Home cooks, hunters and small farm kitchens make sausage a few kilograms at a time. A mincer with a tube smears the meat and fills slowly, and butchers' machines are too big and too dear. They need a hand-cranked vertical sausage stuffer for the table top. One person loads it, cranks with one hand and guides the casing with the other. The handle may be let go while a link is tied, and the meat must not run back. Air must not be pressed into the casing.

It sells at a middle price. It must feel solid, but it is no professional machine. It works in wet, salty and greasy conditions and is washed by hand after each use. Everything that touches meat must be fit for food and come off without tools.

The maker is a kitchen-metalware factory. Its thread roller takes only ordinary fastener pitches, and final assembly is done with hand tools.

| Target or limit | Value |
|---|---|
| Yearly volume | 20,000 |
| Minced meat in one load (1.05 kg/L) | at least 2 kg |
| Height in use, at its tallest | at most 650 mm |
| Table area under the base | at most 270 x 170 mm |
| Fixing to the table | four M8 bolts |
| Mass | at most 5 kg |
| Working pressure in the meat | 1 bar |
| Handle force at 1 bar | at most 30 N |
| Crank turns, loading position to empty | at most 55 |
| Greatest pressure, no lasting damage | 3 bar |
| Push on a blocked handle, no damage | 50 N |
| Casings | 32 mm and wider |
| Clear way from vessel to casing | at least 18 mm |

---

**How wide and how tall the meat stands**

Two kilograms is 1.9 L. The press needs a piston above the meat, and the piston must rise clear of the vessel for loading. Each millimetre of vessel height therefore counts twice in the height in use.

I choose a canister of 121.6 mm bore and 205 mm height. It puts 1160 N on the piston at 1 bar and 3480 N at 3 bar. A 100 mm bore would lower these forces by a third, but 2 kg then needs a canister about 58 mm taller. The height in use would grow by about 116 mm, to some 700 mm. A 150 mm bore would be lower, but raises every force by half, and the gears have no such reserve.

**Turning a light hand into 1160 N**

A rack is the simple drive. With 30 N on a 135 mm crank, its pinion could have a radius of only 30 x 135 / 1160 = 3.5 mm. It would need a second gear stage, and a ratchet to hold the piston.

A screw does both jobs. If it turned in place with its nut in the piston, it would not rise, but its thread would stand in the meat and block the canister's way out. So the nut turns above the canister and the screw rises with the piston. The price is height: the screw's top reaches 570 mm, and the stop cap's screw on it 582 mm.

The screw is Tr16 with 4 mm pitch and two starts, so its lead is 8 mm. Bevel gears of 9 and 16 teeth bring the crank upright behind the frame and give 4.5 mm a turn. The whole stroke of 198 mm takes 44 turns; a single start would take 88.

With friction of 0.15 the thread needs 1160 x 7 mm x tan(10.3° + 8.8°) = 2.8 N·m, and the plastic thrust washer, at 0.1, needs 1.1 N·m. Through the gears that is 16 N at the handle of a 135 mm crank. Seal, key and bushes bring the estimate to 25 N.

The thread alone would just run back. Its driving arm is 7 x tan(10.3° - 8.8°) = 0.2 mm, but the washer resists with 0.95 mm, so the piston should stay put.

A key in the lower guide sleeve runs in a keyway down the screw. Without it, the screw could turn with its nut.

**A frame that closes the force on itself**

Meat pressure pushes the piston up and the canister down. A single post behind the canister would stand at least 72 mm from the load. In 30 x 6 mm bar, laid flat so that it can be bent over the top, that gives about 1400 MPa. On edge it still gives about 330 MPa of a yield of 355.

Two legs share the pull instead. A main arch spans the canister, and a smaller arch on top holds the upper sleeve, which takes the thrust. The small arch's crossbar sees about 3480 x 98 / 8 = 43 N·m if its legs hold its ends. Over 180 mm³ that is 237 MPa, counting the welded sleeve as part of the bar.

The bars are S355, ordered in a cold-forming grade because they bend to an inside radius of 5 mm. They are welded, then nickel plated. Cast steel feet carry M8 studs through the base, at 1740 N each.

The base is drawn from 2 mm stainless 304. Its raised deck has a ring bead for stiffness, and 4 mm plate washers spread the studs' pull underneath.

**Getting the canister out**

The canister can't be lifted out, with the piston and the arches straight above it. It slides out to the front instead, between legs that clear its rim by about 9 mm a side. Tabs on the canister run under lips on the feet, which hold it down when the piston is cranked back. The raised piston clears the rim by 4.5 mm.

The canister is drawn from 1.2 mm stainless 304 in one piece, so the seal crosses no seam. Pressure puts only 15 MPa in its wall. A trough in its floor leads the meat down to the port.

**Seal, air and outlet**

The piston is moulded acetal, ribbed behind its 3.5 mm face. Its lands and groove are turned afterwards, so no parting line lies under the silicone O-ring. A loose disc valve hangs open and lets trapped air out; rising meat lifts it shut. A plain vent hole would leak meat.

The O-ring sits 14 mm behind the face and stops just above the step in the canister's wall, below which its squeeze would rise from 13% to 23%. The port is 27 mm wide and 20.5 mm high. Its flat top would stay below the O-ring even if the piston went down to the floor. The spigot's throat is also 27 mm, so that its weld stays below the step in the canister's wall. A moulded ring nut clamps the tube's flange to the spigot.

On the floor, the piston would leave only 8.7 mm of the port's height open. A steel cap on the screw's top therefore meets the upper sleeve first and stops the piston 10.3 mm above the floor. That leaves 8.7 + 10.3 = 19 mm open, and 0.12 kg more meat behind. Against this stop, 50 N on the handle pulls about 50 x 135 x 16/9 / (2.42 + 0.95) = 3600 N on the cap. Its M5 screw, in A2-70, yields at about 6400 N. The gear pushes up on the same sleeve, so canister and arches feel none of this.

**Nylon gears round metal cores**

Cut steel gears would be stronger, but dearer. Moulded PA6-GF30 suits 20,000 a year. The gear is moulded round a brass nut, which takes the thrust itself, so the plastic carries only the tooth forces. The pinion is moulded round a cold-headed steel shaft.

The lead screw is stainless 420 without a coating, since it hangs over the meat. Its pitch is beyond the thread roller, so the thread is cut.

The stop cap is turned from stainless 304. Bought parts are the O-ring, thrust washer, bushes, studs, base and valve nuts, wave washer, wing screw and the stop cap's screw.

**Order of assembly**

1. Weld the frame with its sleeves on a mandrel and a gauge between them. Ream the sleeves in line, ream the boss, weld in the key, and plate.
2. Press in the bushes. Put the pinion in from inside, then slide in the gear with its thrust washer.
3. Feed the greased screw up along the key while turning the gear. Screw the stop cap to its top. Screw on the piston with its valve and seal.
4. Put the canister under the piston, then bolt on the base with plate washers and lock nuts.
5. Fit the tube and ring nut, then the crank and its wing screw.

**Check against the brief**

- **Load:** met. 184 mm of bore lies under the piston when its seal enters, so 2.14 L or 2.2 kg.
- **Height:** met, 582 mm with the screw up.
- **Table area:** met, 236 x 146 mm.
- **Fixing:** met, four 9.5 mm holes.
- **Mass:** met, 4.4 kg.
- **Handle force:** to be tested; estimated 25 N at 1 bar.
- **Turns:** met, 44.
- **3 bar:** to be tested. The canister's corner beside the port and the deck at the plate washers are estimated close to yield. If they give, the canister needs thicker sheet and the deck larger plate washers.
- **50 N on a blocked handle:** to be tested, and the likeliest to fail. The pinion's teeth take about 570 N. Estimates of their root stress run from 76 to 108 MPa, against about 120 allowed, and the screw's thread may yield locally from 56 N. This load sets the crank's 135 mm. A 189 mm crank would need only 18 N at 1 bar, but it would bring 106 to 151 MPa to the root, and the thread might yield from 40 N. There is no clutch, so the user must stop at the ends of travel. Before release, the root stress must be settled for moist nylon, which is weaker, or the pinion made of steel.
- **Casings:** met, the tube is 27.4 mm at its thickest.
- **Clear way:** met, with 20.5 mm at the port, 19 mm there when the piston is at its stop, and 21.2 mm at the tube's tip. The 19 mm has 1 mm to spare, so the stop's height still needs a tolerance sum.
- **No air in the casing:** to be tested. The valve vents the canister, but not the spigot and tube. The instructions have the user crank until meat fills the tube, and only then pull on the casing.
- **No run-back:** expected from the sum above, to be tested. With grease the thread may fall to 0.1 and its arm grow to 7 x tan(10.3° - 5.9°) = 0.5 mm. The washer must then keep 0.06, or be swapped for one that grips more.
- **Washing without tools:** met. Canister, piston, valve, ring nut and tube come off by hand.
- **Food contact:** grades still to be certified.
- **Wet and salt:** not shown. Nickel-plated steel can rust at pores and 420 can pit, so both need a salt spray test, and a thicker plating or better stainless if they fail.
- **Cost:** not costed.

Some trade-offs remain. The stop leaves 0.12 kg more meat in the canister than the floor would. Its cap comes down on the sleeve by 4.5 mm a turn, and the instructions warn against fingers between them. This hazard stays open until the gap has a guard, which isn't in the model yet. The brass nut must be dried and greased after washing. The welded key can't be renewed. The canister's thinning in the draw needs a tool trial.

design.py (build123d, millimetres) builds the pieces and their assembly, and ends with product, the parts list, where each made piece names the folder of its shop programs. Its other words: bodies: what moves as one, the first standing still; joins: how the copies of a body hold; joints: a tree, each at 0 in the pose drawn; after: joints that move first; holds_by: the pair that keeps a setting, or hand, or load; stops: copies that meet at the end of a range; couples: gears, screws, belts and cables; order: each copy with the way it comes from, and how far; show: about six seconds of the product at work; stands: false if it is held, hung or bolted down; mounted: what a wall, door or bench holds; set: formed after fitting; comes_out: pulls right out; yearly: how many are made in a year; spec: the ratings, loads, sizes and flows of such a product; lead: screwed in along its way. Part 1 of 2:

FILE: design.py
"""Vertical 5 lb sausage stuffer: crank, bevel gears, lead screw, piston and canister."""
from math import acos, asin, atan2, cos, hypot, pi, radians, sin, tan

from build123d import *


# Base
BASE_T = 2
FLANGE_L, FLANGE_W, FLANGE_R = 236, 146, 10
BOLT_X, BOLT_Y, BOLT_D = 213, 123, 9.5
PAN_L, PAN_W, PAN_R, PAN_H, PAN_DRAFT = 217, 123, 36, 29.5, 4
PAN_EDGE_R, PAN_ROOT_R = 6, 4
DECK_Z = 34  # top of the raised diamond, on which feet and canister stand
DIAMOND_L, DIAMOND_END_W, DIAMOND_W = 197, 42, 110
DIAMOND_TIP_R, DIAMOND_SIDE_R, DIAMOND_SLOPE, BLEND_R = 13, 60, 45, 5
BEAD_R, BEAD_W, BEAD_DEPTH, BEAD_SLOPE = 35, 11, 2, 30  # ring that stiffens the deck under the canister
TROUGH_R, TROUGH_SLOPE, TROUGH_PLAY = 19.5, 8, 1.5  # leads the meat down to the outlet

# Frame of flat bar
BAR_W, BAR_T, BEND_R = 30, 6, 5
ARCH_W, ARCH_TOP = 167, 283.5  # across the shoulders; the legs splay a little to the feet
GEAR_ARCH_W, GEAR_ARCH_TOP = 104, 360
BRACKET_Y = 67
STUD_X, STUD_D, STUD_L, STUD_FLANGE_D, STUD_HOLE = 83, 8, 16, 9, 10
PLATE_FROM, PLATE_TO, PLATE_W, PLATE_T, PLATE_R, PLATE_HOLE = 68, 91, 32, 4, 7, 8.5  # plate washers under the deck
FOOT_IN, FOOT_OUT, FOOT_H, LEG_X = 77.5, 90.5, 21, 85.5
LIP_X, LIP_Z, LIP_TOP, HEEL_H, NOTCH_R = 68, 7.5, 14.5, 12.5, 0.8
SLEEVE_D, SLEEVE_BORE, SLEEVE_L, SLEEVE_IN = 21, 16, 27, 10  # each stands SLEEVE_IN from its bar toward the gear
SHOULDER_D, SHOULDER_LAND = 24, 0.3  # a sloping shoulder in the weld's root seats each sleeve on its bar
KEY_W, KEY_H, KEY_L, KEY_Y = 5, 7, 22, 3.2  # welded in a slot of the lower sleeve; keeps the screw from spinning
KEY_LEAD_L, KEY_LEAD_W, KEY_LEAD_H = 1.5, 0.5, 4.5  # lead-in at both ends of its flanks
BOSS_D, BOSS_Y, BOSS_L = 22, 39.1, 37
BUSH_BORE, BUSH_D, BUSH_L, BUSH_FLANGE_D, BUSH_FLANGE_T = 14, 16, 12, 22, 1

# Bevel gears: each is built about the common apex of the pitch cones
APEX_Z = 316
MODULE, GEAR_TEETH, PINION_TEETH, PRESSURE_ANGLE = 3.25, 16, 9, 20
GEAR_GAP, BACKLASH = 5.1, 0.55  # on the pitch circle; the gear has the broader teeth
PINION_GAP = pi * MODULE - GEAR_GAP + BACKLASH
GEAR_ADDENDUM, PINION_ADDENDUM, TIP_PLAY, ROOT_ROUND = 0.6, 0.85, 0.4, 0.6  # in modules
GEAR_D, GEAR_BACK, GEAR_HUB_D, GEAR_HUB_END, GEAR_CAP_D, GEAR_CAP_END = 54, 23, 27.5, -21.5, 34, 27
GEAR_FLOOR, GEAR_EDGE_R = 18.5, 1  # the gaps end under a closed disc
GEAR_WEB, GEAR_LIP, GEAR_SLOT_WIDTHS = 3.5, 1.2, (2.1, 3.6)  # a slot in the root of each gap cores the gear out from below
GEAR_SLOT_FROM, GEAR_ROOT_R, GEAR_TOE_R = 14.6, 1, 0.6  # the teeth meet web, lip and hub in fillets
GEAR_PARTING = GEAR_BACK - 2
THRUST_BORE, THRUST_D, THRUST_T, THRUST_SEAT_D = 16, 22, 1.5, 22.4  # thrust washer, in a shallow seat of the gear's cap
NUT_D, NUT_THREAD_L, NUT_RELIEF_D, NUT_SINK_D, NUT_PLAY = 22, 28, 17, 16.2, 0.3
PINION_D, PINION_TOE, PINION_BACK = 31, 14.5, 38
SHAFT_D, KNURL_D, KNURL_FROM, NOSE_D, NOSE_FROM = 13.95, 21, 33.5, 7.5, 19  # a tapered nose and a knurl in the pinion
SQUARE, SQUARE_PLAY, SQUARE_PILOT, END_PLAY = 10, 0.2, 10.2, 0.4
WING_D, WING_PITCH, WING_L, WING_HOLE, WING_ANGLE = 5, 0.8, 16, 5.5, 90
WING_TAP, WING_DRILL, WING_WASHER_T = 14, 17, 0.5

# Lead screw Tr16 x 8 (P4), ISO 2904: two starts, right-handed
SCREW_D, SCREW_CORE, PITCH, STARTS, FLANK = 16, 11.5, 4, 2, 15
LEAD = PITCH * STARTS
CREST_D = SCREW_D - 0.2  # the crests run in the sleeves and in the roots of the nut, and so centre the gear
SCREW_TOP, SCREW_CHAMFER = 433, 1.5
SCREW_L = 304
# Stop cap on the screw's top; its M5 screw sits off centre, clear of the keyway
STOP_D, STOP_BORE, STOP_LIP, STOP_T, STOP_Y = 22, 16.2, 1.5, 6, -1.5
STOP_SCREW_D, STOP_PITCH, STOP_SCREW_L, STOP_HOLE, STOP_TAP, STOP_DRILL = 5, 0.8, 16, 5.5, 12, 14.5
NUT_BORE, NUT_MAJOR, THREAD_PLAY = 12.2, SLEEVE_BORE, 0.3
TAIL_D, TAIL_L, TAIL_PITCH, TAIL_CHAMFER, TAIL_NECK_D, TAIL_NECK_L = 10, 13, 1.5, 1, 7.7, 3  # M10 into the piston
KEYWAY_W, KEYWAY_FLOOR, KEYWAY_END, KEYWAY_R = KEY_W + 0.2, KEY_Y - 0.3, -2.5, 2  # down the back, deep into the core
GROOVE_FROM, GROOVE_ARC, OVERCUT = 100, 340, 0.3  # each turn of the groove runs from the keyway round to the keyway

# Canister
CAN_D, CAN_H, CAN_T, RIM_D, FLARE_R, CORNER_R = 124, 205, 1.2, 139, 4, 4
BAND_H, BAND_STEP, BAND_SLOPE = 24, 0.4, 45  # the band at its foot is a step of the last draw, not a cup that is welded on
FLOOR_BLEND_R = 5  # from the floor into the trough
CAN_BORE, BAND_D = CAN_D - 2 * CAN_T, CAN_D - 2 * BAND_STEP
TAB_X, TAB_W, TAB_T, TAB_Z, TAB_R = 75.5, 22, 4, 2, 2
OUTLET_Z = 6
OUTLET_D = 31.75  # 1 1/4 inch
THROAT_D, THROAT_TAPER = 27, 10  # a slim neck keeps the spigot's weld off the band's step and off the floor's corner
PORT_TOP = 13  # the opening in the wall is flat-topped, so that the O-ring never meets its edge
SPIGOT_D, SPIGOT_PITCH, SPIGOT_THREAD_L, SPIGOT_NECK_D, SPIGOT_END = 42, 3, 12, 30, 84.5
SPIGOT_CORE, SPIGOT_CREST, SPIGOT_FLANK, SPIGOT_CHAMFER = 39.6, 0.7, 30, 1.5  # a shallow, blunt thread that is easy to wash
TUBE_L, TUBE_ROOT_D, TUBE_TIP_D, TUBE_WALL = 147, 27.4, 24.8, 1.8
TUBE_FLANGE_D, TUBE_FLANGE_T = 38, 3
RING_D, RING_L, RING_FACE_T, RING_HOLE, RING_RIM_D, RING_RIM_T = 48, 19, 3.5, 28, 54, 4
RING_RIBS, RING_RIB_R, RING_RIB_L, RING_EDGE_R, RING_ANGLE = 10, 2.8, 16.5, 1, 24
RING_BORE, RING_CORE_D, RING_CREST_R, RING_THREAD_Z, RING_TURNS = 42.2, 40.6, 0.9, 2, 3  # its thread is moulded, and strips off the core

# Piston and air valve
PISTON_D, PISTON_LAND_H, PISTON_WALL, PISTON_LEAD_IN = CAN_BORE - 2 * BAND_STEP - 0.6, 19, 3.5, 8.5
PISTON_RIM_D, PISTON_RIM_BORE, PISTON_RIM_H = 117, 111, 25  # face and rim are smaller than the turned lands
PISTON_HUB_D, PISTON_HUB_H, PISTON_H, PISTON_RIBS, PISTON_RIB_T, PISTON_RIB_R = 26, 22, 23, 12, 2.8, 1.5
INSERT_D, INSERT_WAIST_D, INSERT_WAIST_Z, INSERT_WAIST_L, INSERT_TAP, INSERT_DRILL = 20, 16, 9.5, 3, 15.3, 17.7
ORING_BORE, ORING_CORD, GROOVE_D, GROOVE_W = 112, 4, 114.7, 5.4  # stretched 2 %; squeezed 13 % in the bore
GROOVE_Z = 14  # the O-ring seals on a full load, and ends its stroke just above the band
VALVE_Y, VALVE_L, VALVE_W, VALVE_T, VALVE_LIFT, VALVE_PLAY, VALVE_WALL = -39, 20, 15, 1.5, 2.5, 1, 2.5
VALVE_BOSS_D, VALVE_BOSS_H, VENT_L, VENT_W = 13.5, 17, 14, 2.5
STEM_D, STEM_HOLE, STEM_WELD_D, STEM_L = 7, 7.5, 9.5, VALVE_BOSS_H - VALVE_T
STEM_THREAD_D, STEM_PITCH, STEM_THREAD_L, STEM_NECK_D, STEM_NECK_L = 5, 0.8, 11, 3.9, 1.6  # M5

# Crank
CRANK_R, CRANK_ANGLE = 135, 18
ARM_W, ARM_T, ARM_OFFSET, ARM_KNEES, ARM_BEND_R = 20, 4, 27, (46, 87), 12
HUB_D, HUB_L = 20, 15
GRIP_D, GRIP_L, GRIP_EDGE_R = 24.5, 90, 1.5
GRIP_PLAY, GRIP_FLOOR, GRIP_RECESS, GRIP_LEDGE = 0.3, 3, 6, 0.8
PIN_D, PIN_HEAD_D, PIN_HEAD_T, PIN_TAIL_D = 10, 19, 4, 7
GRIP_PARTING = GRIP_L - 3
RIVET_D, RIVET_T = 8.5, 1

# Edge break, draft in degrees, draft of a short moulded wall in mm, root gap of a butt weld, slip fit
EDGE, DRAFT, LEAN, WELD_GAP, SLIP = 0.5, 1, 0.15, 0.15, 0.05

UP, DOWN = (Align.CENTER, Align.CENTER, Align.MIN), (Align.CENTER, Align.CENTER, Align.MAX)
PISTON_Z = SCREW_TOP - SCREW_L - PISTON_H
HUB_Y = BOSS_Y + BOSS_L + BUSH_FLANGE_T + END_PLAY
ARM_Y = HUB_Y + HUB_L + ARM_T / 2
SHAFT_END = HUB_Y + HUB_L - 0.5
SHAFT_HEAD = [(0, NOSE_FROM), (NOSE_D / 2 - 1, NOSE_FROM), (NOSE_D / 2, NOSE_FROM + 1), (KNURL_D / 2, KNURL_FROM), (KNURL_D / 2, PINION_BACK)]
LOWER_FACE_Z, UPPER_FACE_Z = ARCH_TOP + SLEEVE_IN, GEAR_ARCH_TOP - BAR_T - SLEEVE_IN
LOWER_SLEEVE_Z = LOWER_FACE_Z - SLEEVE_L
NUT_FROM = LOWER_FACE_Z - APEX_Z + NUT_PLAY
NUT_TO = UPPER_FACE_Z - APEX_Z - THRUST_T  # the mesh is true when the thrust holds the gear up
NUT_PHASE = (PISTON_Z + PISTON_H + PITCH / 2 - APEX_Z) % PITCH  # height of a groove of the nut, toward +x
SPIGOT_FROM = BAND_D / 2 - 3
RING_Y = SPIGOT_END + TUBE_FLANGE_T + RING_FACE_T - RING_L
# Height of the spigot's groove toward +x, with the ring nut drawn tight
SPIGOT_PHASE = RING_Y + RING_THREAD_Z - SPIGOT_PITCH * RING_ANGLE / 360 - THREAD_PLAY / 2
CONE_L = MODULE * hypot(GEAR_TEETH, PINION_TEETH) / 2

# Centre lines of the bent bars
ARCH_PATH = [(-LEG_X, 0), (-(ARCH_W - BAR_T) / 2, ARCH_TOP - BAR_T / 2 - DECK_Z - FOOT_H - WELD_GAP)]
ARCH_PATH += [(-x, z) for x, z in reversed(ARCH_PATH)]
GEAR_ARCH_PATH = [(-(GEAR_ARCH_W - BAR_T) / 2, 0), (-(GEAR_ARCH_W - BAR_T) / 2, GEAR_ARCH_TOP - ARCH_TOP - BAR_T / 2)]
GEAR_ARCH_PATH += [(-x, z) for x, z in reversed(GEAR_ARCH_PATH)]
BRACKET_PATH = [(-(GEAR_ARCH_TOP - ARCH_TOP) / 2, 0), (-(GEAR_ARCH_TOP - ARCH_TOP) / 2, BRACKET_Y - BAR_T / 2 - BAR_W / 2)]
BRACKET_PATH += [(-x, z) for x, z in reversed(BRACKET_PATH)]
BRACKET_Z = (GEAR_ARCH_TOP + ARCH_TOP - BAR_T) / 2
ARM_PATH = [(-ARM_W / 2, 0), (ARM_KNEES[0], 0), (ARM_KNEES[1], ARM_OFFSET), (CRANK_R + ARM_W / 2, ARM_OFFSET)]


def slope(angle):
    return tan(radians(angle))


def turned(*profile):
    """A body of revolution about z, from its (radius, z) corners; a third value rounds that corner."""
    with BuildPart() as body:
        with BuildSketch(Plane.XZ) as section:
            Polygon(*[corner[:2] for corner in profile], align=None)
            for r, z, radius in (corner for corner in profile if any(corner[2:])):
                fillet(section.vertices().sort_by_distance((r, z))[0], radius)
        revolve(axis=Axis.Z)
    return body.part


def bent_bar(path, width, thickness, radius):
    """Flat bar along an (x, z) centre line, bent to an inside radius."""
    with BuildPart() as bar:
        with BuildLine(Plane.XZ) as line:
            FilletPolyline(*path, radius=radius + thickness / 2)
        with BuildSketch(Plane(line.wire() @ 0, x_dir=(0, 1, 0), z_dir=line.wire() % 0)):
            Rectangle(width, thickness)
        sweep(path=line.wire())
    return bar.part


def creases(part):
    """The edges at which two faces meet at an angle."""
    faces = [(face, face.edges()) for face in part.faces()]

    def sharp(edge):
        normals = [face.normal_at(edge @ 0.5) for face, edges in faces if edge in edges]
        return normals[0].get_angle(normals[-1]) > 3
    return part.edges().filter_by(sharp)


def trough(radius, floor_z):
    """The sloping round channel that runs forward to the outlet."""
    with BuildPart() as channel:
        with Locations(Pos(0, -CAN_BORE / 2, floor_z + OUTLET_Z) * Rot(TROUGH_SLOPE - 90, 0, 0) * Rot(0, 0, -90)):
            Cylinder(radius, 3 * CAN_D)
    return channel.part


def pan(inset):
    """The solid under the base's outer face, or under a face so far inside it."""
    with BuildPart() as form:
        Box(FLANGE_L, FLANGE_W, PAN_H - inset, align=UP)
        with BuildSketch(Plane.XY.offset(PAN_H - inset)) as diamond:
            half = [(0, -DIAMOND_W / 2), (DIAMOND_L / 2, -DIAMOND_END_W / 2), (DIAMOND_L / 2, DIAMOND_END_W / 2)]
            Polygon(*half, *[(-x, -y) for x, y in half], align=None)
            fillet(diamond.vertices().group_by(lambda v: round(abs(v.X)))[0], DIAMOND_SIDE_R)
            fillet(diamond.vertices().group_by(lambda v: round(abs(v.X)))[-1], DIAMOND_TIP_R)
            offset(amount=-inset * slope(DIAMOND_SLOPE / 2))
        extrude(amount=DECK_Z - PAN_H, taper=90 - DIAMOND_SLOPE)
        fillet(form.faces().filter_by(Plane.XY).sort_by(Axis.Z)[1].inner_wires()[0].edges(), BLEND_R + inset)
        fillet(form.faces().sort_by(Axis.Z)[-1].edges(), BLEND_R - inset)
        deck, shift = DECK_Z - inset, inset * slope(BEAD_SLOPE / 2)
        mouth, floor = BEAD_W / 2 + shift, BEAD_W / 2 + shift - BEAD_DEPTH / slope(BEAD_SLOPE)
        add(turned((BEAD_R - BEAD_W, deck + 1), (BEAD_R - BEAD_W, deck), (BEAD_R - mouth, deck, BLEND_R - inset),
                   (BEAD_R - floor, deck - BEAD_DEPTH, BLEND_R + inset), (BEAD_R + floor, deck - BEAD_DEPTH, BLEND_R + inset),
                   (BEAD_R + mouth, deck, BLEND_R - inset), (BEAD_R + BEAD_W, deck), (BEAD_R + BEAD_W, deck + 1)),
            rotation=(0, 0, 90), mode=Mode.SUBTRACT)
        add(trough(TROUGH_R + TROUGH_PLAY + inset, DECK_Z), mode=Mode.SUBTRACT)
        lips = creases(form.part).filter_by_position(Axis.Y, 1 - FLANGE_W / 2, DIAMOND_W / 2)
        fillet(lips.filter_by_position(Axis.X, -CAN_D / 2, CAN_D / 2), BLEND_R - inset)
        with BuildSketch(Plane.XY.offset(-inset * sin(radians(PAN_DRAFT)))):
            RectangleRounded(PAN_L, PAN_W, PAN_R)
            offset(amount=-inset * cos(radians(PAN_DRAFT)))
        extrude(amount=DECK_Z + BASE_T, taper=PAN_DRAFT, mode=Mode.INTERSECT)
        fillet(creases(form.part).filter_by_position(Axis.Z, BASE_T, DECK_Z), PAN_EDGE_R - inset)
        with Locations((0, 0, BASE_T - inset)):
            Box(FLANGE_L + 20, FLANGE_W + 20, 10, align=DOWN)
        fillet(form.faces().filter_by(Plane.XY).sort_by(Axis.Z)[1].inner_wires()[0].edges(), PAN_ROOT_R + inset)
    return form.part


def make_base():
    with BuildPart() as base:
        add(pan(0))
        add(pan(BASE_T), mode=Mode.SUBTRACT)
        with BuildSketch(Plane.XY.offset(-1)):
            RectangleRounded(FLANGE_L, FLANGE_W, FLANGE_R)
            with GridLocations(BOLT_X, BOLT_Y, 2, 2):
                Circle(BOLT_D / 2, mode=Mode.SUBTRACT)
            with GridLocations(2 * STUD_X, 0, 2, 1):
                Circle(STUD_HOLE / 2, mode=Mode.SUBTRACT)
        extrude(amount=DECK_Z + 2, mode=Mode.INTERSECT)
    return base.part


def make_right_foot():
    """About the canister's axis. The notch takes a tab; its closed back is the canister's stop"""
    leg_in, leg_out = LEG_X - BAR_T / 2, LEG_X + BAR_T / 2
    with BuildPart() as notch:
        with Locations((FOOT_IN, TAB_W / 2, LIP_Z)):
            Box(BAR_W, BAR_W, BAR_W, align=Align.MAX)
        fillet(notch.edges(), NOTCH_R)
    with BuildPart() as foot:
        with BuildSketch(Plane.XZ) as side:
            Polygon((LIP_X, 0), (FOOT_OUT, 0), (FOOT_OUT, HEEL_H), (leg_out, FOOT_H), (leg_in, FOOT_H),
                    (leg_in, LIP_TOP), (LIP_X, LIP_TOP), align=None)
            fillet(side.vertices().sort_by_distance((leg_in, LIP_TOP))[0], BAR_T / 2)
            fillet(side.vertices().sort_by_distance((LIP_X, LIP_TOP))[0], NOTCH_R)
        extrude(amount=BAR_W / 2, both=True)
        add(notch.part, mode=Mode.SUBTRACT)
    return foot.part


def make_left_foot():
    with BuildPart() as foot:
        add(make_right_foot())
        mirror(about=Plane.YZ, mode=Mode.REPLACE)
    return foot.part


def make_plate_washer():
    """About its stud; it reaches in toward the canister, along -x."""
    with BuildPart() as plate:
        with BuildSketch():
            with Locations(((PLATE_FROM + PLATE_TO) / 2 - STUD_X, 0)):
                RectangleRounded(PLATE_TO - PLATE_FROM, PLATE_W, PLATE_R)
            Circle(PLATE_HOLE / 2, mode=Mode.SUBTRACT)
        extrude(amount=PLATE_T)
    return plate.part


def pierced_bar(path, hole, hole_x=0):
    with BuildPart() as bar:
        add(bent_bar(path, BAR_W, BAR_T, BEND_R))
        with Locations((hole_x, 0)):
            Hole(hole / 2)
    return bar.part


def make_main_arch():
    return pierced_bar(ARCH_PATH, SLEEVE_D)


def make_gear_arch():
    return pierced_bar(GEAR_ARCH_PATH, SLEEVE_D)


def make_bracket():
    return pierced_bar(BRACKET_PATH, BOSS_D, APEX_Z - BRACKET_Z)


def collar(outside, bore, length):
    with BuildPart() as ring:
        Cylinder(outside / 2, length, align=UP)
        Hole(bore / 2)
        chamfer(ring.edges().filter_by(GeomType.CIRCLE).group_by(SortBy.RADIUS)[-1], EDGE)
    return ring.part


def make_upper_sleeve():
    """From its outer end at z = 0 to the face toward the gear; the bore is reamed once the frame is welded."""
    bore, r, shoulder, seat = SLEEVE_BORE / 2, (SLEEVE_D - SLIP) / 2, SHOULDER_D / 2, SLEEVE_L - SLEEVE_IN
    return turned((bore, 0), (r - EDGE, 0), (r, EDGE), (r, seat), (shoulder, seat), (shoulder, seat + SHOULDER_LAND),
                  (r, seat + SHOULDER_LAND + shoulder - r), (r, SLEEVE_L), (bore, SLEEVE_L))


def make_lower_sleeve():
    with BuildPart() as sleeve:
        add(make_upper_sleeve())
        with BuildSketch(Plane.XZ):
            SlotCenterToCenter(2 * KEY_L, KEY_W + SLIP, rotation=90)
        extrude(amount=-SLEEVE_D, mode=Mode.SUBTRACT)
    return sleeve.part


def make_key():
    """Its inner face is at y = 0; its back rests against the hole of the main arch."""
    with BuildPart() as key:
        Box(KEY_W, KEY_H, KEY_L, align=(Align.CENTER, Align.MIN, Align.MIN))
        with BuildSketch(Plane.XZ):
            with Locations((0, KEY_L / 2)):
                Rectangle(KEY_W, KEY_L)
            half = [(KEY_W / 2 - KEY_LEAD_W, 0), (KEY_W / 2, KEY_LEAD_L), (KEY_W / 2, KEY_L - KEY_LEAD_L), (KEY_W / 2 - KEY_LEAD_W, KEY_L)]
            Polygon(*half, *[(-x, z) for x, z in reversed(half)], align=None, mode=Mode.SUBTRACT)
        extrude(amount=-KEY_LEAD_H, mode=Mode.SUBTRACT)
    return key.part


def make_boss():
    return collar(BOSS_D - SLIP, BUSH_D, BOSS_L)


def cone_angles(teeth):
    """Pitch, tip and root cone angles of the gear or pinion, in radians."""
    own, mate = (GEAR_ADDENDUM, PINION_ADDENDUM) if teeth == GEAR_TEETH else (PINION_ADDENDUM, GEAR_ADDENDUM)
    pitch = asin(MODULE * teeth / 2 / CONE_L)
    return pitch, pitch + atan2(own * MODULE, CONE_L), pitch - atan2((mate + TIP_PLAY) * MODULE, CONE_L)

def tooth_gap(teeth, width, toe, heel):
    """One gap of a straight bevel gear, toward +x: spherical involute flanks that run to the apex, and a fully rounded root."""
    pitch, tip, root = cone_angles(teeth)
    base = asin(sin(pitch) * cos(radians(PRESSURE_ANGLE)))
    foot = root + atan2(ROOT_ROUND * MODULE, CONE_L)

    def involute(cone):
        if cone < base:
            return 0.2 * (cone - base)  # draft below the base cone
        return acos(cos(cone) / cos(base)) / sin(base) - acos(tan(base) / tan(cone))

    cones = [foot + (tip - foot) * i / 5 for i in range(7)]
    spreads = [width / MODULE / teeth + involute(cone) - involute(pitch) for cone in cones]
    with BuildPart() as gap:
        for z in (toe, heel):
            flank = [(z * tan(cone) * cos(a), z * tan(cone) * sin(a)) for cone, a in zip(cones, spreads)]
            other = [(x, -y) for x, y in flank]
            with BuildSketch(Plane.XY.offset(z)):
                with BuildLine():
                    left, right = Spline(*flank), Spline(*other)
                    Spline(flank[0], (z * tan(root), 0), other[0], tangents=(-(left % 0), right % 0))
                    Polyline(flank[-1], (1.2 * z * tan(cones[-1]), 0), other[-1])
                make_face()
        loft(ruled=True)
    return gap.part

def make_bevel_gear():
    _, tip, _ = cone_angles(GEAR_TEETH)
    rim, hub, cap, bore, seat = GEAR_D / 2, GEAR_HUB_D / 2, GEAR_CAP_D / 2, NUT_D / 2, THRUST_SEAT_D / 2
    with BuildPart() as slot:
        with BuildSketch(Plane.XY.offset(GEAR_BACK - GEAR_WEB)):
            half = [(r, width / 2) for r, width in zip((GEAR_SLOT_FROM, rim - GEAR_LIP), GEAR_SLOT_WIDTHS)]
            Polygon(*[(x, -y) for x, y in half], *reversed(half), align=None)
        extrude(amount=-GEAR_FLOOR, taper=-DRAFT / 2)
        fillet(slot.edges().group_by(Axis.Z)[1] + slot.edges().group_by(Axis.Z)[2], GEAR_ROOT_R)
    with BuildPart() as gap:
        add(tooth_gap(GEAR_TEETH, GEAR_GAP, hub / 2 / tan(tip), GEAR_FLOOR))
        Cone(hub, hub + LEAN, GEAR_FLOOR, align=UP, rotation=(0, 0, 180), mode=Mode.SUBTRACT)
        fillet(gap.faces().filter_by(GeomType.CONE).edges().sort_by(Axis.Z)[2:], GEAR_TOE_R)
        fillet(gap.faces().sort_by(Axis.Z)[-1].edges().filter_by(GeomType.BSPLINE), GEAR_ROOT_R)
    with BuildPart() as gear:
        add(turned((hub - 1, (hub - 1) / tan(tip)), (rim - LEAN, (rim - LEAN) / tan(tip)), (rim, GEAR_PARTING),
                   (rim, GEAR_BACK, GEAR_EDGE_R), (hub - 1, GEAR_BACK)))
        with PolarLocations(0, GEAR_TEETH):
            add(gap.part, mode=Mode.SUBTRACT)
            add(slot.part, mode=Mode.SUBTRACT)
        add(turned((bore, GEAR_HUB_END), (hub - 2 * LEAN, GEAR_HUB_END, EDGE), (hub + LEAN, GEAR_BACK), (cap, GEAR_BACK),
                   (cap - LEAN, GEAR_CAP_END, EDGE), (seat, GEAR_CAP_END), (seat, NUT_TO), (bore, NUT_TO)))
    return gear.part


def thread_groove(inner, outer, widths, z, arc=360, lead=LEAD, inner_r=0):
    """A trapezoidal helix between two radii, with its width at each; inner_r rounds its inner corners."""
    with BuildPart() as groove:
        with BuildSketch(Plane.XZ) as section:
            Polygon((inner, z - widths[0] / 2), (outer, z - widths[1] / 2), (outer, z + widths[1] / 2), (inner, z + widths[0] / 2), align=None)
            if inner_r:
                fillet(section.vertices().group_by(Axis.X)[0], inner_r)
        sweep(path=Helix(lead, lead * arc / 360, SCREW_D / 2, center=(0, 0, z), mode=Mode.PRIVATE).edge(), is_frenet=True)
    return groove.part


def screw_gap(radius):
    """Width of the lead screw's groove at a radius; it is half the pitch at the pitch diameter."""
    return PITCH / 2 + 2 * (radius - (SCREW_D - PITCH / 2) / 2) * slope(FLANK)


def make_gear_nut():
    """Knurled and moulded into the gear; its upper end carries the thrust washer"""
    inner, outer, thread_from = NUT_BORE / 2 - OVERCUT, NUT_MAJOR / 2, NUT_TO - NUT_THREAD_L
    sink = (NUT_SINK_D - NUT_BORE) / 2
    groove = thread_groove(inner, outer, [PITCH - screw_gap(r) + THREAD_PLAY for r in (inner, outer)], NUT_PHASE)
    with BuildPart() as nut:
        add(turned((NUT_RELIEF_D / 2, NUT_FROM), (NUT_D / 2, NUT_FROM), (NUT_D / 2, NUT_TO), (NUT_SINK_D / 2, NUT_TO),
                   (NUT_BORE / 2, NUT_TO - sink), (NUT_BORE / 2, thread_from + sink), (NUT_SINK_D / 2, thread_from),
                   (NUT_RELIEF_D / 2, thread_from)))
        for z in range(-LEAD - PITCH, NUT_THREAD_L + LEAD, PITCH):
            with Locations((0, 0, z)):
                add(groove, mode=Mode.SUBTRACT)
    return nut.part


def make_lead_screw():
    """The shoulder on which the piston seats is at z = 0. The thread is cut, not rolled"""
    r, tail, neck = CREST_D / 2, TAIL_D / 2, TAIL_NECK_D / 2
    radii = SCREW_CORE / 2, r + OVERCUT
    groove = thread_groove(*radii, [screw_gap(radius) for radius in radii], LEAD * GROOVE_FROM / 360, GROOVE_ARC)
    with BuildPart() as screw:
        add(turned((0, -TAIL_L), (tail - TAIL_CHAMFER, -TAIL_L), (tail, TAIL_CHAMFER - TAIL_L), (tail, -TAIL_NECK_L),
                   (neck, -TAIL_NECK_L), (neck, 0), (r, 0), (r, SCREW_L - SCREW_CHAMFER), (r - SCREW_CHAMFER, SCREW_L),
                   (0, SCREW_L)), rotation=(0, 0, 90))
        with Locations((0, STOP_Y, SCREW_L)):
            Hole(STOP_SCREW_D / 2, STOP_TAP)
            Hole((STOP_SCREW_D - STOP_PITCH) / 2, STOP_DRILL)
        with BuildSketch(Plane.XZ.offset(-KEYWAY_FLOOR)):
            with Locations((0, KEYWAY_END)):
                RectangleRounded(KEYWAY_W, SCREW_L + TAIL_L, KEYWAY_R, align=(Align.CENTER, Align.MIN))
        extrude(amount=-SCREW_D, mode=Mode.SUBTRACT)
        with Locations(*[(0, 0, z) for z in range(-LEAD, SCREW_L + PITCH, PITCH)]):
            add(groove, rotation=(0, 0, GROOVE_FROM), mode=Mode.SUBTRACT, clean=False)
    return screw.part


def make_stop_cap():
    """Sits on the screw's top at z = 0; its lip meets the upper sleeve before the piston meets the canister's floor."""
    r, bore = STOP_D / 2, STOP_BORE / 2
    with BuildPart() as cap:
        add(turned((0, 0), (bore, 0), (bore, -STOP_LIP), (r, -STOP_LIP), (r, STOP_T - EDGE), (r - EDGE, STOP_T), (0, STOP_T)))
        with Locations((0, STOP_Y, STOP_T)):
            Hole(STOP_HOLE / 2)
    return cap.part


def make_pinion():
    _, tip, _ = cone_angles(PINION_TEETH)
    crown = PINION_D / 2 - 2 * LEAN
    with BuildPart() as pinion:
        add(turned((0, PINION_TOE), (PINION_TOE * tan(tip), PINION_TOE), (crown, crown / tan(tip)),
                   (PINION_D / 2, PINION_BACK), *reversed(SHAFT_HEAD)))
        with PolarLocations(0, PINION_TEETH):
            add(tooth_gap(PINION_TEETH, PINION_GAP, PINION_TOE - 1, PINION_BACK + 1), mode=Mode.SUBTRACT)
    return pinion.part


def make_pinion_shaft():
    """Its nose and knurl are moulded into the pinion, well under the roots of the teeth; the square drives the shaft"""
    with BuildPart() as shaft:
        add(turned(*SHAFT_HEAD, (SHAFT_D / 2, PINION_BACK), (SHAFT_D / 2, SHAFT_END - EDGE), (SHAFT_D / 2 - EDGE, SHAFT_END), (0, SHAFT_END)))
        with BuildSketch(Plane.XY.offset(HUB_Y)):
            Circle(SHAFT_D)
            Rectangle(SQUARE - SQUARE_PLAY, SQUARE - SQUARE_PLAY, mode=Mode.SUBTRACT)
        extrude(amount=HUB_L, mode=Mode.SUBTRACT)
        with Locations((0, 0, SHAFT_END)):
            Hole(WING_D / 2, WING_TAP)
            Hole((WING_D - WING_PITCH) / 2, WING_DRILL)
    return shaft.part


def make_crank_hub():
    with BuildPart() as hub:
        add(collar(HUB_D, SQUARE_PILOT, HUB_L))
        Box(SQUARE, SQUARE, HUB_L, align=UP, mode=Mode.SUBTRACT)
    return hub.part


def make_crank_arm():
    with BuildPart() as arm:
        add(bent_bar(ARM_PATH, ARM_W, ARM_T, ARM_BEND_R))
        with BuildSketch(Plane.XY.offset(-ARM_T)):
            with Locations((CRANK_R / 2, 0)):
                SlotCenterToCenter(CRANK_R, ARM_W)
            Circle(WING_HOLE / 2, mode=Mode.SUBTRACT)
            with Locations((CRANK_R, 0)):
                Circle(PIN_TAIL_D / 2 + SLIP, mode=Mode.SUBTRACT)
        extrude(amount=2 * ARM_OFFSET, mode=Mode.INTERSECT)
    return arm.part


def pin_outline(tail):
    """The grip pin from the given tail, over its shoulder at z = 0, to its head."""
    neck = GRIP_L - GRIP_RECESS + 2 * GRIP_PLAY
    top = neck + PIN_HEAD_T
    return [*tail, (PIN_D / 2, 0), (PIN_D / 2, neck), (PIN_HEAD_D / 2, neck), (PIN_HEAD_D / 2, top - EDGE), (PIN_HEAD_D / 2 - EDGE, top), (0, top)]


def make_grip_pin():
    rivet = [(0, -ARM_T - RIVET_T), (RIVET_D / 2 - EDGE, -ARM_T - RIVET_T), (RIVET_D / 2, -ARM_T), (PIN_TAIL_D / 2, -ARM_T), (PIN_TAIL_D / 2, 0)]
    return turned(*pin_outline(rivet))


def make_grip():
    """Spins on the pin's shank at the arm, and on its head at the far end."""
    r, seat, taper = GRIP_D / 2, GRIP_L - GRIP_RECESS, GRIP_L * slope(DRAFT / 2)
    hole, bore, recess = (PIN_D + GRIP_PLAY) / 2, PIN_HEAD_D / 2 - GRIP_LEDGE, (PIN_HEAD_D + GRIP_PLAY) / 2
    return turned((hole, 0), (r - taper, 0, GRIP_EDGE_R), (r, GRIP_PARTING), (r, GRIP_L, GRIP_EDGE_R), (recess + LEAN, GRIP_L),
                  (recess, seat), (bore, seat), (bore - taper, GRIP_FLOOR, GRIP_EDGE_R), (hole + LEAN, GRIP_FLOOR))


def pot(inset):
    """The solid within and over the canister's outer face, or a face so far inside it."""
    band, wall, rim = BAND_D / 2 - inset, CAN_D / 2 - inset, CAN_H - CAN_T + inset
    step_top = BAND_H + inset * slope(BAND_SLOPE / 2)
    step_foot = step_top - BAND_STEP / slope(BAND_SLOPE)
    with BuildPart() as form:
        with Locations((0, 0, inset)):
            Box(CAN_D + 20, CAN_D + 20, 2 * CAN_D, align=UP)
        add(trough(TROUGH_R - inset, 0))
        fillet(form.faces().filter_by(Plane.XY).sort_by(Axis.Z)[0].edges().filter_by(GeomType.ELLIPSE), FLOOR_BLEND_R + inset)
        Cylinder(band, 2 * (step_foot - 1), rotation=(0, 0, 90), mode=Mode.INTERSECT)
        fillet(creases(form.part).filter_by_position(Axis.Z, -BAND_H, BAND_H / 2), CORNER_R - inset)
        add(turned((0, step_foot - 1), (band, step_foot - 1), (band, step_foot, inset), (wall, step_top, CAN_T - inset),
                   (wall, rim, FLARE_R + inset), (CAN_D, rim), (CAN_D, CAN_H + 10 + inset), (0, CAN_H + 10 + inset)), rotation=(0, 0, 90))
    return form.part


def make_canister():
    """Deep-drawn in one piece. The flared rim leads the piston in, and the trough in the floor leads the meat to the port."""
    with BuildPart() as canister:
        add(pot(0))
        add(pot(CAN_T), mode=Mode.SUBTRACT)
        Cylinder(RIM_D / 2, 3 * CAN_H, rotation=(0, 0, 90), mode=Mode.INTERSECT)
        with BuildSketch(Plane.XZ.offset(CAN_BORE / 2 - 3)):
            with Locations((0, OUTLET_Z)):
                Circle(THROAT_D / 2)
                Rectangle(THROAT_D, THROAT_D, align=(Align.CENTER, Align.MIN), mode=Mode.SUBTRACT)
                SlotOverall(THROAT_D, 2 * (PORT_TOP - OUTLET_Z))
        extrude(amount=10, mode=Mode.SUBTRACT)
    return canister.part


def make_tab():
    with BuildPart() as tab:
        with BuildSketch() as plan:
            Rectangle(TAB_X, TAB_W, align=(Align.MIN, Align.CENTER))
            fillet(plan.vertices().group_by(Axis.X)[-1], TAB_R)
            Circle(BAND_D / 2, mode=Mode.SUBTRACT)
        extrude(amount=TAB_T)
    return tab.part


def spigot_gap(radius):
    """Width of the spigot's groove at a radius."""
    return SPIGOT_PITCH - SPIGOT_CREST + (2 * radius - SPIGOT_D) * slope(SPIGOT_FLANK)


def make_spigot():
    """Along z from the canister's axis; its inner end is coped to the wall."""
    thread_from, radii = SPIGOT_END - SPIGOT_THREAD_L, (SPIGOT_CORE / 2, SPIGOT_D / 2 + OVERCUT)
    groove = thread_groove(*radii, [spigot_gap(r) for r in radii], SPIGOT_PHASE, lead=SPIGOT_PITCH)
    with BuildPart() as spigot:
        add(turned((THROAT_D / 2, SPIGOT_END - THROAT_TAPER), (THROAT_D / 2, SPIGOT_FROM), (SPIGOT_NECK_D / 2, SPIGOT_FROM),
                   (SPIGOT_NECK_D / 2, thread_from), (SPIGOT_D / 2 - SPIGOT_CHAMFER, thread_from), (SPIGOT_D / 2, thread_from + SPIGOT_CHAMFER),
                   (SPIGOT_D / 2, SPIGOT_END - SPIGOT_CHAMFER), (SPIGOT_D / 2 - SPIGOT_CHAMFER, SPIGOT_END), (OUTLET_D / 2, SPIGOT_END)))
        Cylinder(BAND_D / 2, 2 * SPIGOT_D, rotation=(90, 0, 0), mode=Mode.SUBTRACT)
        for z in range(-SPIGOT_PITCH, SPIGOT_THREAD_L, SPIGOT_PITCH):
            with Locations((0, 0, z)):
                add(groove, mode=Mode.SUBTRACT)
    return spigot.part


def make_stuffing_tube():
    root, tip, flange = TUBE_ROOT_D / 2, TUBE_TIP_D / 2, TUBE_FLANGE_D / 2
    return turned((root - TUBE_WALL, 0, TUBE_WALL), (flange, 0), (flange - TUBE_FLANGE_T * slope(DRAFT), TUBE_FLANGE_T),
                  (root, TUBE_FLANGE_T, EDGE), (tip, TUBE_L, 2 * EDGE), (tip - TUBE_WALL, TUBE_L))


def make_ring_nut():
    """Open toward -z; it presses the tube's flange on the end of the spigot."""
    r, rim, bore, hole = RING_D / 2, RING_RIM_D / 2, RING_BORE / 2, RING_HOLE / 2
    seat, taper = RING_L - RING_FACE_T, RING_L * slope(DRAFT)
    mouth = bore + seat * slope(DRAFT)
    radii = RING_CORE_D / 2, mouth + LEAN
    rib = turned((0, 1), (RING_RIB_R, 1), (RING_RIB_R - taper, RING_RIB_L, RING_RIB_R - 1), (0, RING_RIB_L))
    thread = thread_groove(*radii, [spigot_gap(radius) - THREAD_PLAY for radius in radii], RING_THREAD_Z, 360 * RING_TURNS, SPIGOT_PITCH, RING_CREST_R)
    with BuildPart() as ring:
        add(turned((0, 0), (rim, 0), (rim - RING_RIM_T * slope(DRAFT), RING_RIM_T, RING_EDGE_R), (r + taper, RING_RIM_T, EDGE),
                   (r, RING_L, RING_EDGE_R), (0, RING_L)))
        with PolarLocations(r - EDGE, RING_RIBS):
            add(rib)
        add(turned((0, 0), (mouth + EDGE, 0), (mouth, EDGE), (bore, seat, RING_EDGE_R), (hole + LEAN, seat), (hole, RING_L), (0, RING_L)),
            rotation=(0, 0, 180), mode=Mode.SUBTRACT)
        add(thread)
    return ring.part


def insert_outline(top):
    """The outside of the piston's insert, from its foot up to a height: a groove locks it in the hub."""
    r, waist = INSERT_D / 2, INSERT_WAIST_D / 2
    low, high = INSERT_WAIST_Z, INSERT_WAIST_Z + INSERT_WAIST_L
    return [(r - EDGE, PISTON_WALL), (r, PISTON_WALL + EDGE), (r, low), (waist, low), (waist, high), (r, high), (r, top)]


def piston_body(lands):
    """The piston with its face at z = 0, and the given corners of its lands."""
    rim, bore, pocket = PISTON_RIM_D / 2, PISTON_RIM_BORE / 2, VALVE_T + VALVE_LIFT
    valve = Plane((0, VALVE_Y, 0), x_dir=(0, 1, 0))
    with BuildPart() as cell:  # the room between two ribs
        with BuildSketch(Plane.XY.offset(PISTON_WALL)) as plan:
            Circle(bore)
            Circle(PISTON_HUB_D / 2, mode=Mode.SUBTRACT)
            with PolarLocations(bore / 2, PISTON_RIBS, start_angle=180 / PISTON_RIBS):
                Rectangle(bore + 1, PISTON_RIB_T, mode=Mode.SUBTRACT)
            fillet(plan.vertices().filter_by(lambda v: hypot(v.X, v.Y) < PISTON_HUB_D), PISTON_RIB_R)
        extrude(plan.faces().sort_by(Axis.X)[-1].moved(Pos(0, 0, PISTON_WALL)), amount=PISTON_H, taper=-DRAFT / 2)
        fillet(cell.faces().sort_by(Axis.Z)[0].edges(), 1)
    with BuildPart() as piston:
        add(turned((0, 0), (rim, 0, 1), *lands, (rim, PISTON_LAND_H), (rim - LEAN, PISTON_RIM_H), (bore + 1, PISTON_RIM_H), (bore + EDGE, PISTON_HUB_H),
                   *reversed(insert_outline(PISTON_HUB_H)), (0, PISTON_WALL)))
        with PolarLocations(0, PISTON_RIBS):
            add(cell.part, mode=Mode.SUBTRACT)
        with BuildSketch(valve):
            SlotOverall(VALVE_L, VALVE_W)
            offset(amount=VALVE_PLAY + VALVE_WALL)
        extrude(amount=pocket + VALVE_WALL, taper=DRAFT)
        with BuildSketch(valve):
            Circle(VALVE_BOSS_D / 2)
            SlotOverall(VENT_L + 2 * VALVE_WALL, VENT_W + 2 * VALVE_WALL)
        extrude(amount=VALVE_BOSS_H, taper=DRAFT)
        with BuildSketch(valve):
            SlotOverall(VALVE_L + 2 * VALVE_PLAY, VALVE_W + 2 * VALVE_PLAY)
        extrude(amount=pocket, taper=DRAFT, mode=Mode.SUBTRACT)
        with Locations(valve):
            Cone(STEM_WELD_D / 2 + LEAN, STEM_WELD_D / 2, pocket + VALVE_T, align=UP, mode=Mode.SUBTRACT)
            Cone(STEM_HOLE / 2 + LEAN, STEM_HOLE / 2, VALVE_BOSS_H, align=UP, mode=Mode.SUBTRACT)
        with BuildSketch(valve):  # air passes beside the stem
            SlotOverall(VENT_L, VENT_W)
        extrude(amount=VALVE_BOSS_H, taper=DRAFT, mode=Mode.SUBTRACT)
    return piston.part


def make_piston():
    """Lands and groove are turned after moulding: true to size, with no parting line under the O-ring."""
    r, groove, low, high = PISTON_D / 2, GROOVE_D / 2, GROOVE_Z - GROOVE_W / 2, GROOVE_Z + GROOVE_W / 2
    return piston_body([(r, PISTON_LEAD_IN), (r, low), (groove, low), (groove, high), (r, high), (r, PISTON_LAND_H)])

def make_piston_insert():
    """Knurled, grooved and moulded in; tapped M10, blind, so that no melt gets into the thread."""
    tap, drill = TAIL_D / 2, (TAIL_D - TAIL_PITCH) / 2
    return turned((0, PISTON_WALL), *insert_outline(PISTON_H), (tap, PISTON_H), (tap, PISTON_H - INSERT_TAP),
                  (drill, PISTON_H - INSERT_TAP), (drill, PISTON_H - INSERT_DRILL), (0, PISTON_H - INSERT_DRILL))


def make_valve_disc():
    """Oblong, so that its pocket holds it while the nut is turned."""
    with BuildPart() as disc:
        with BuildSketch():
            SlotOverall(VALVE_L, VALVE_W, rotation=90)
        extrude(amount=VALVE_T)
    return disc.part


def make_valve_stem():
    """The nut is tightened against its shoulder, which leaves the valve its lift."""
    r, neck, thread, top = STEM_D / 2, STEM_NECK_D / 2, STEM_THREAD_D / 2, STEM_L + STEM_THREAD_L
    return turned((0, 0), (r, 0), (r, STEM_L), (neck, STEM_L), (neck, STEM_L + STEM_NECK_L), (thread, STEM_L + STEM_NECK_L),
                  (thread, top - EDGE), (thread - EDGE, top), (0, top))


# Bought parts

def make_o_ring():
    """As it lies stretched on the floor of its groove, and so a little thinner."""
    cord = ORING_CORD * ((ORING_BORE + ORING_CORD) / (GROOVE_D + ORING_CORD)) ** 0.5
    with BuildPart() as ring:
        Torus((GROOVE_D + cord) / 2, cord / 2)
    return ring.part


def make_thrust_washer():
    with BuildPart() as washer:
        Cylinder(THRUST_D / 2, THRUST_T, align=UP)
        Hole(THRUST_BORE / 2)
    return washer.part


def make_bush():
    outside, end = BUSH_D / 2, BUSH_FLANGE_T - BUSH_L
    return turned((BUSH_BORE / 2, end), (outside - EDGE, end), (outside, end + 0.8), (outside, 0), (BUSH_FLANGE_D / 2, 0),
                  (BUSH_FLANGE_D / 2, BUSH_FLANGE_T), (BUSH_BORE / 2, BUSH_FLANGE_T))

def make_stud():
    """ISO 13918 PT weld stud."""
    r, flange, neck = STUD_D / 2, STUD_FLANGE_D / 2, 0.45 * STUD_D
    return turned((0, 0), (flange, 0), (flange, 1), (neck, 1), (neck, 2), (r, 2), (r, STUD_L - EDGE), (r - EDGE, STUD_L), (0, STUD_L))


def make_wave_washer():
    """DIN 137 M5, pressed flat."""
    with BuildPart() as washer:
        Cylinder(5, WING_WASHER_T, align=UP)
        Hole(2.65)
    return washer.part


def make_lock_nut(d, flats, hexagon, height):
    """ISO 7040, with a nylon insert in its crown."""
    with BuildPart() as nut:
        with BuildSketch():
            RegularPolygon(flats / 2, 6, major_radius=False)
        extrude(amount=hexagon)
        with Locations((0, 0, hexagon)):
            Cone(0.47 * flats, 0.4 * flats, height - hexagon, align=UP)
        Hole(d / 2)
    return nut.part


def make_knurled_nut():
    """M5, with a high collar."""
    return turned((2.5, 0), (5, 0), (5, 6.5), (10, 6.5), (10, 11.5), (2.5, 11.5))


def make_wing_screw():
    """DIN 316 M5."""
    with BuildPart() as screw:
        Cone(5.5, 4.5, 6.5, align=UP)
        for side in (-1, 1):
            with BuildSketch(Plane.XZ):
                with Locations((side * 8.7, 8.7)):
                    Circle(4.3)
                with Locations((side * 2.25, 3.6)):
                    Rectangle(2.25, 4.5)
                make_hull()
            extrude(amount=1.2, both=True)
        Cylinder(WING_D / 2, WING_L, align=DOWN)
    return screw.part


def make_stop_screw():
    """ISO 4762 M5."""
    with BuildPart() as screw:
        Cylinder(4.25, 5, align=UP)
        Cylinder(STOP_SCREW_D / 2, STOP_SCREW_L, align=DOWN)
        with BuildSketch(Plane.XY.offset(5)):
            RegularPolygon(2, 6, major_radius=False)
        extrude(amount=-2.5, mode=Mode.SUBTRACT)
    return screw.part


if __name__ == "__main__":
    deck = Pos(0, 0, DECK_Z)
    apex = Pos(0, 0, APEX_Z)
    rear = apex * Rot(-90, 0, 0) * Rot(0, 0, -90)  # z along the pinion's axis, x up
    crank = rear * Rot(0, 0, -CRANK_ANGLE)
    handle = crank * Pos(CRANK_R, 0, ARM_Y + ARM_OFFSET + ARM_T / 2)
    outlet = Pos(0, 0, DECK_Z + OUTLET_Z) * Rot(90, 0, 0)
    piston = Pos(0, 0, PISTON_Z)
    valve = piston * Pos(0, VALVE_Y)
    studs = [Rot(0, 0, a) * Pos(STUD_X, 0, DECK_Z) * Rot(180, 0, 0) for a in (180, 0)]
    wing = crank * Pos(0, 0, ARM_Y + ARM_T / 2)
    bush, tab, stud = make_bush(), make_tab(), make_stud()
    plate, nut = make_plate_washer(), make_lock_nut(STUD_D, 13, 6.8, 9.2)
    assembly = Compound(children=[
        Location() * make_base(),  # Base-1
        deck * make_right_foot(),  # Right foot-1
        deck * make_left_foot(),  # Left foot-1
        *[place * stud for place in studs],  # Stud
        *[place * Pos(0, 0, BASE_T) * plate for place in studs],  # Plate washer
        *[place * Pos(0, 0, BASE_T + PLATE_T) * nut for place in studs],  # Base nut
        deck * Pos(0, 0, FOOT_H + WELD_GAP) * make_main_arch(),  # Main arch-1
        Pos(0, 0, ARCH_TOP) * make_gear_arch(),  # Gear arch-1
        rear * Pos(BRACKET_Z - APEX_Z, 0, BAR_W / 2) * make_bracket(),  # Bracket-1
        Pos(0, 0, LOWER_SLEEVE_Z) * make_lower_sleeve(),  # Lower sleeve-1
        Pos(0, 0, UPPER_FACE_Z + SLEEVE_L) * Rot(180, 0, 0) * make_upper_sleeve(),  # Upper sleeve-1
        Pos(0, KEY_Y, LOWER_SLEEVE_Z) * make_key(),  # Key-1
        rear * Pos(0, 0, BOSS_Y) * make_boss(),  # Boss-1
        rear * Pos(0, 0, BOSS_Y) * Rot(180, 0, 0) * bush,  # Bush-1
        rear * Pos(0, 0, BOSS_Y + BOSS_L) * bush,  # Bush-2
        apex * make_bevel_gear(),  # Bevel gear-1
        apex * make_gear_nut(),  # Gear nut-1
        apex * Pos(0, 0, NUT_TO) * make_thrust_washer(),  # Thrust washer-1
        rear * Rot(0, 0, 180 / PINION_TEETH) * make_pinion(),  # Pinion-1
        crank * make_pinion_shaft(),  # Pinion shaft-1
        crank * Pos(0, 0, HUB_Y) * make_crank_hub(),  # Crank hub-1
        crank * Pos(0, 0, ARM_Y) * make_crank_arm(),  # Crank arm-1
        handle * make_grip_pin(),  # Grip pin-1
        handle * Pos(0, 0, GRIP_PLAY) * make_grip(),  # Grip-1
        wing * make_wave_washer(),  # Wave washer-1
        wing * Pos(0, 0, WING_WASHER_T) * Rot(0, 0, WING_ANGLE) * make_wing_screw(),  # Wing screw-1
        piston * Pos(0, 0, PISTON_H) * make_lead_screw(),  # Lead screw-1
        piston * Pos(0, 0, PISTON_H + SCREW_L) * make_stop_cap(),  # Stop cap-1
        piston * Pos(0, STOP_Y, PISTON_H + SCREW_L + STOP_T) * make_stop_screw(),  # Stop screw-1
        piston * make_piston(),  # Piston-1
        piston * make_piston_insert(),  # Piston insert-1
        piston * Pos(0, 0, GROOVE_Z) * make_o_ring(),  # O-ring-1
        valve * make_valve_disc(),  # Valve disc-1
        valve * Pos(0, 0, VALVE_T) * make_valve_stem(),  # Valve stem-1
        valve * Pos(0, 0, VALVE_BOSS_H) * make_knurled_nut(),  # Valve nut-1
        deck * make_canister(),  # Canister-1
        *[deck * Rot(0, 0, a) * Pos(0, 0, TAB_Z) * tab for a in (0, 180)],  # Tab
        outlet * make_spigot(),  # Spigot-1
        outlet * Pos(0, 0, SPIGOT_END) * make_stuffing_tube(),  # Stuffing tube-1
        outlet * Pos(0, 0, RING_Y) * Rot(0, 0, RING_ANGLE) * make_ring_nut(),  # Ring nut-1
    ])

DOWN_STROKE = SCREW_TOP - STOP_LIP - UPPER_FACE_Z - SLEEVE_L
UP_STROKE = LOWER_SLEEVE_Z - PISTON_Z - PISTON_H
WORKING_BAR, GREATEST_BAR, BORE_AREA = 1, 3, pi * CAN_BORE ** 2 / 4
OUTLET_AT = [0, -SPIGOT_END, DECK_Z + OUTLET_Z]
RATIO = PINION_TEETH / GEAR_TEETH
CRANK_PER_MM = 360 / (LEAD * RATIO)
NICKEL, STAINLESS = {"material": "structural steel S355", "finish": "nickel"}, {"material": "stainless steel 304", "finish": "stainless steel"}

product = {
    "name": "Vertical 5 lb sausage stuffer",
    "yearly": 20000,
    "pieces": {
        "Base": {"folder": "base", **STAINLESS},
        "Plate washer": {"folder": "plate_washer", **STAINLESS},
        "Right foot": {"folder": "right_foot", "material": "cast steel", "finish": "nickel"},
        "Left foot": {"folder": "left_foot", "material": "cast steel", "finish": "nickel"},
        "Main arch": {"folder": "main_arch", **NICKEL},
        "Gear arch": {"folder": "gear_arch", **NICKEL},
        "Bracket": {"folder": "bracket", **NICKEL},
        "Lower sleeve": {"folder": "lower_sleeve", **NICKEL},
        "Upper sleeve": {"folder": "upper_sleeve", **NICKEL},
        "Key": {"folder": "key", **NICKEL},
        "Boss": {"folder": "boss", **NICKEL},
        "Bevel gear": {"folder": "bevel_gear", "material": "PA6-GF30", "finish": "#ece6cc plastic"},
        "Gear nut": {"folder": "gear_nut", "material": "brass C360", "finish": "brass"},
        "Pinion": {"folder": "pinion", "material": "PA6-GF30", "finish": "#ece6cc plastic"},
        "Pinion shaft": {"folder": "pinion_shaft", "material": "cold-heading steel C10C", "finish": "zinc steel",
                         "threads": [{"male": False, "d": WING_D, "pitch": WING_PITCH, "from": [0, 0, SHAFT_END], "to": [0, 0, SHAFT_END - WING_TAP]}]},
        "Crank hub": {"folder": "crank_hub", **NICKEL},
        "Crank arm": {"folder": "crank_arm", **NICKEL},
        "Grip pin": {"folder": "grip_pin", "material": "cold-heading steel C10C", "finish": "nickel", "set": True},
        "Grip": {"folder": "grip", "material": "PP", "finish": "white plastic"},
        "Lead screw": {"folder": "lead_screw", "material": "stainless steel 420", "finish": "stainless steel",
                       "threads": [{"male": True, "d": TAIL_D, "pitch": TAIL_PITCH, "from": [0, 0, -TAIL_L], "to": [0, 0, -TAIL_NECK_L]},
                                   {"male": False, "d": STOP_SCREW_D, "pitch": STOP_PITCH, "from": [0, STOP_Y, SCREW_L], "to": [0, STOP_Y, SCREW_L - STOP_TAP]}]},
        "Stop cap": {"folder": "stop_cap", **STAINLESS},
        "Piston": {"folder": "piston", "material": "acetal (POM)", "finish": "white plastic"},
        "Piston insert": {"folder": "piston_insert", **STAINLESS,
                          "threads": [{"male": False, "d": TAIL_D, "pitch": TAIL_PITCH, "from": [0, 0, PISTON_H], "to": [0, 0, PISTON_H - INSERT_TAP]}]},
        "Valve disc": {"folder": "valve_disc", **STAINLESS},
        "Valve stem": {"folder": "valve_stem", **STAINLESS,
                       "threads": [{"male": True, "d": STEM_THREAD_D, "pitch": STEM_PITCH, "from": [0, 0, STEM_L + STEM_THREAD_L], "to": [0, 0, STEM_L + STEM_NECK_L]}]},
        "Canister": {"folder": "canister", **STAINLESS},
        "Tab": {"folder": "tab", **STAINLESS},
        "Spigot": {"folder": "spigot", **STAINLESS},
        "Stuffing tube": {"folder": "stuffing_tube", "material": "PP", "finish": "#f0f0f5 plastic"},
        "Ring nut": {"folder": "ring_nut", "material": "PP", "finish": "#23282a plastic"},
        "Stud": {"bought": "weld stud M8 x 16, ISO 13918 PT, steel 4.8", "material": "mild steel S235", "finish": "nickel", "grams": 5.3,
                 "threads": [{"male": True, "d": STUD_D, "pitch": 1.25, "from": [0, 0, 2], "to": [0, 0, STUD_L]}]},
        "Base nut": {"bought": "ISO7040 M8", **STAINLESS},
        "Wave washer": {"bought": "DIN137 M5", "finish": "zinc steel"},
        "Bush": {"bought": "flanged plain bush 14 x 16 x 12, flange 22, plastic", "material": "filled pa6 with solid lubricant", "finish": "dark grey plastic", "grams": 1.1},
        "Wing screw": {"bought": "wing screw M5 x 16, DIN 316, zinc steel", "material": "malleable iron and steel 4.6", "finish": "zinc steel", "grams": 8.2,
                       "threads": [{"male": True, "d": WING_D, "pitch": WING_PITCH, "from": [0, 0, -WING_L], "to": [0, 0, 0]}]},
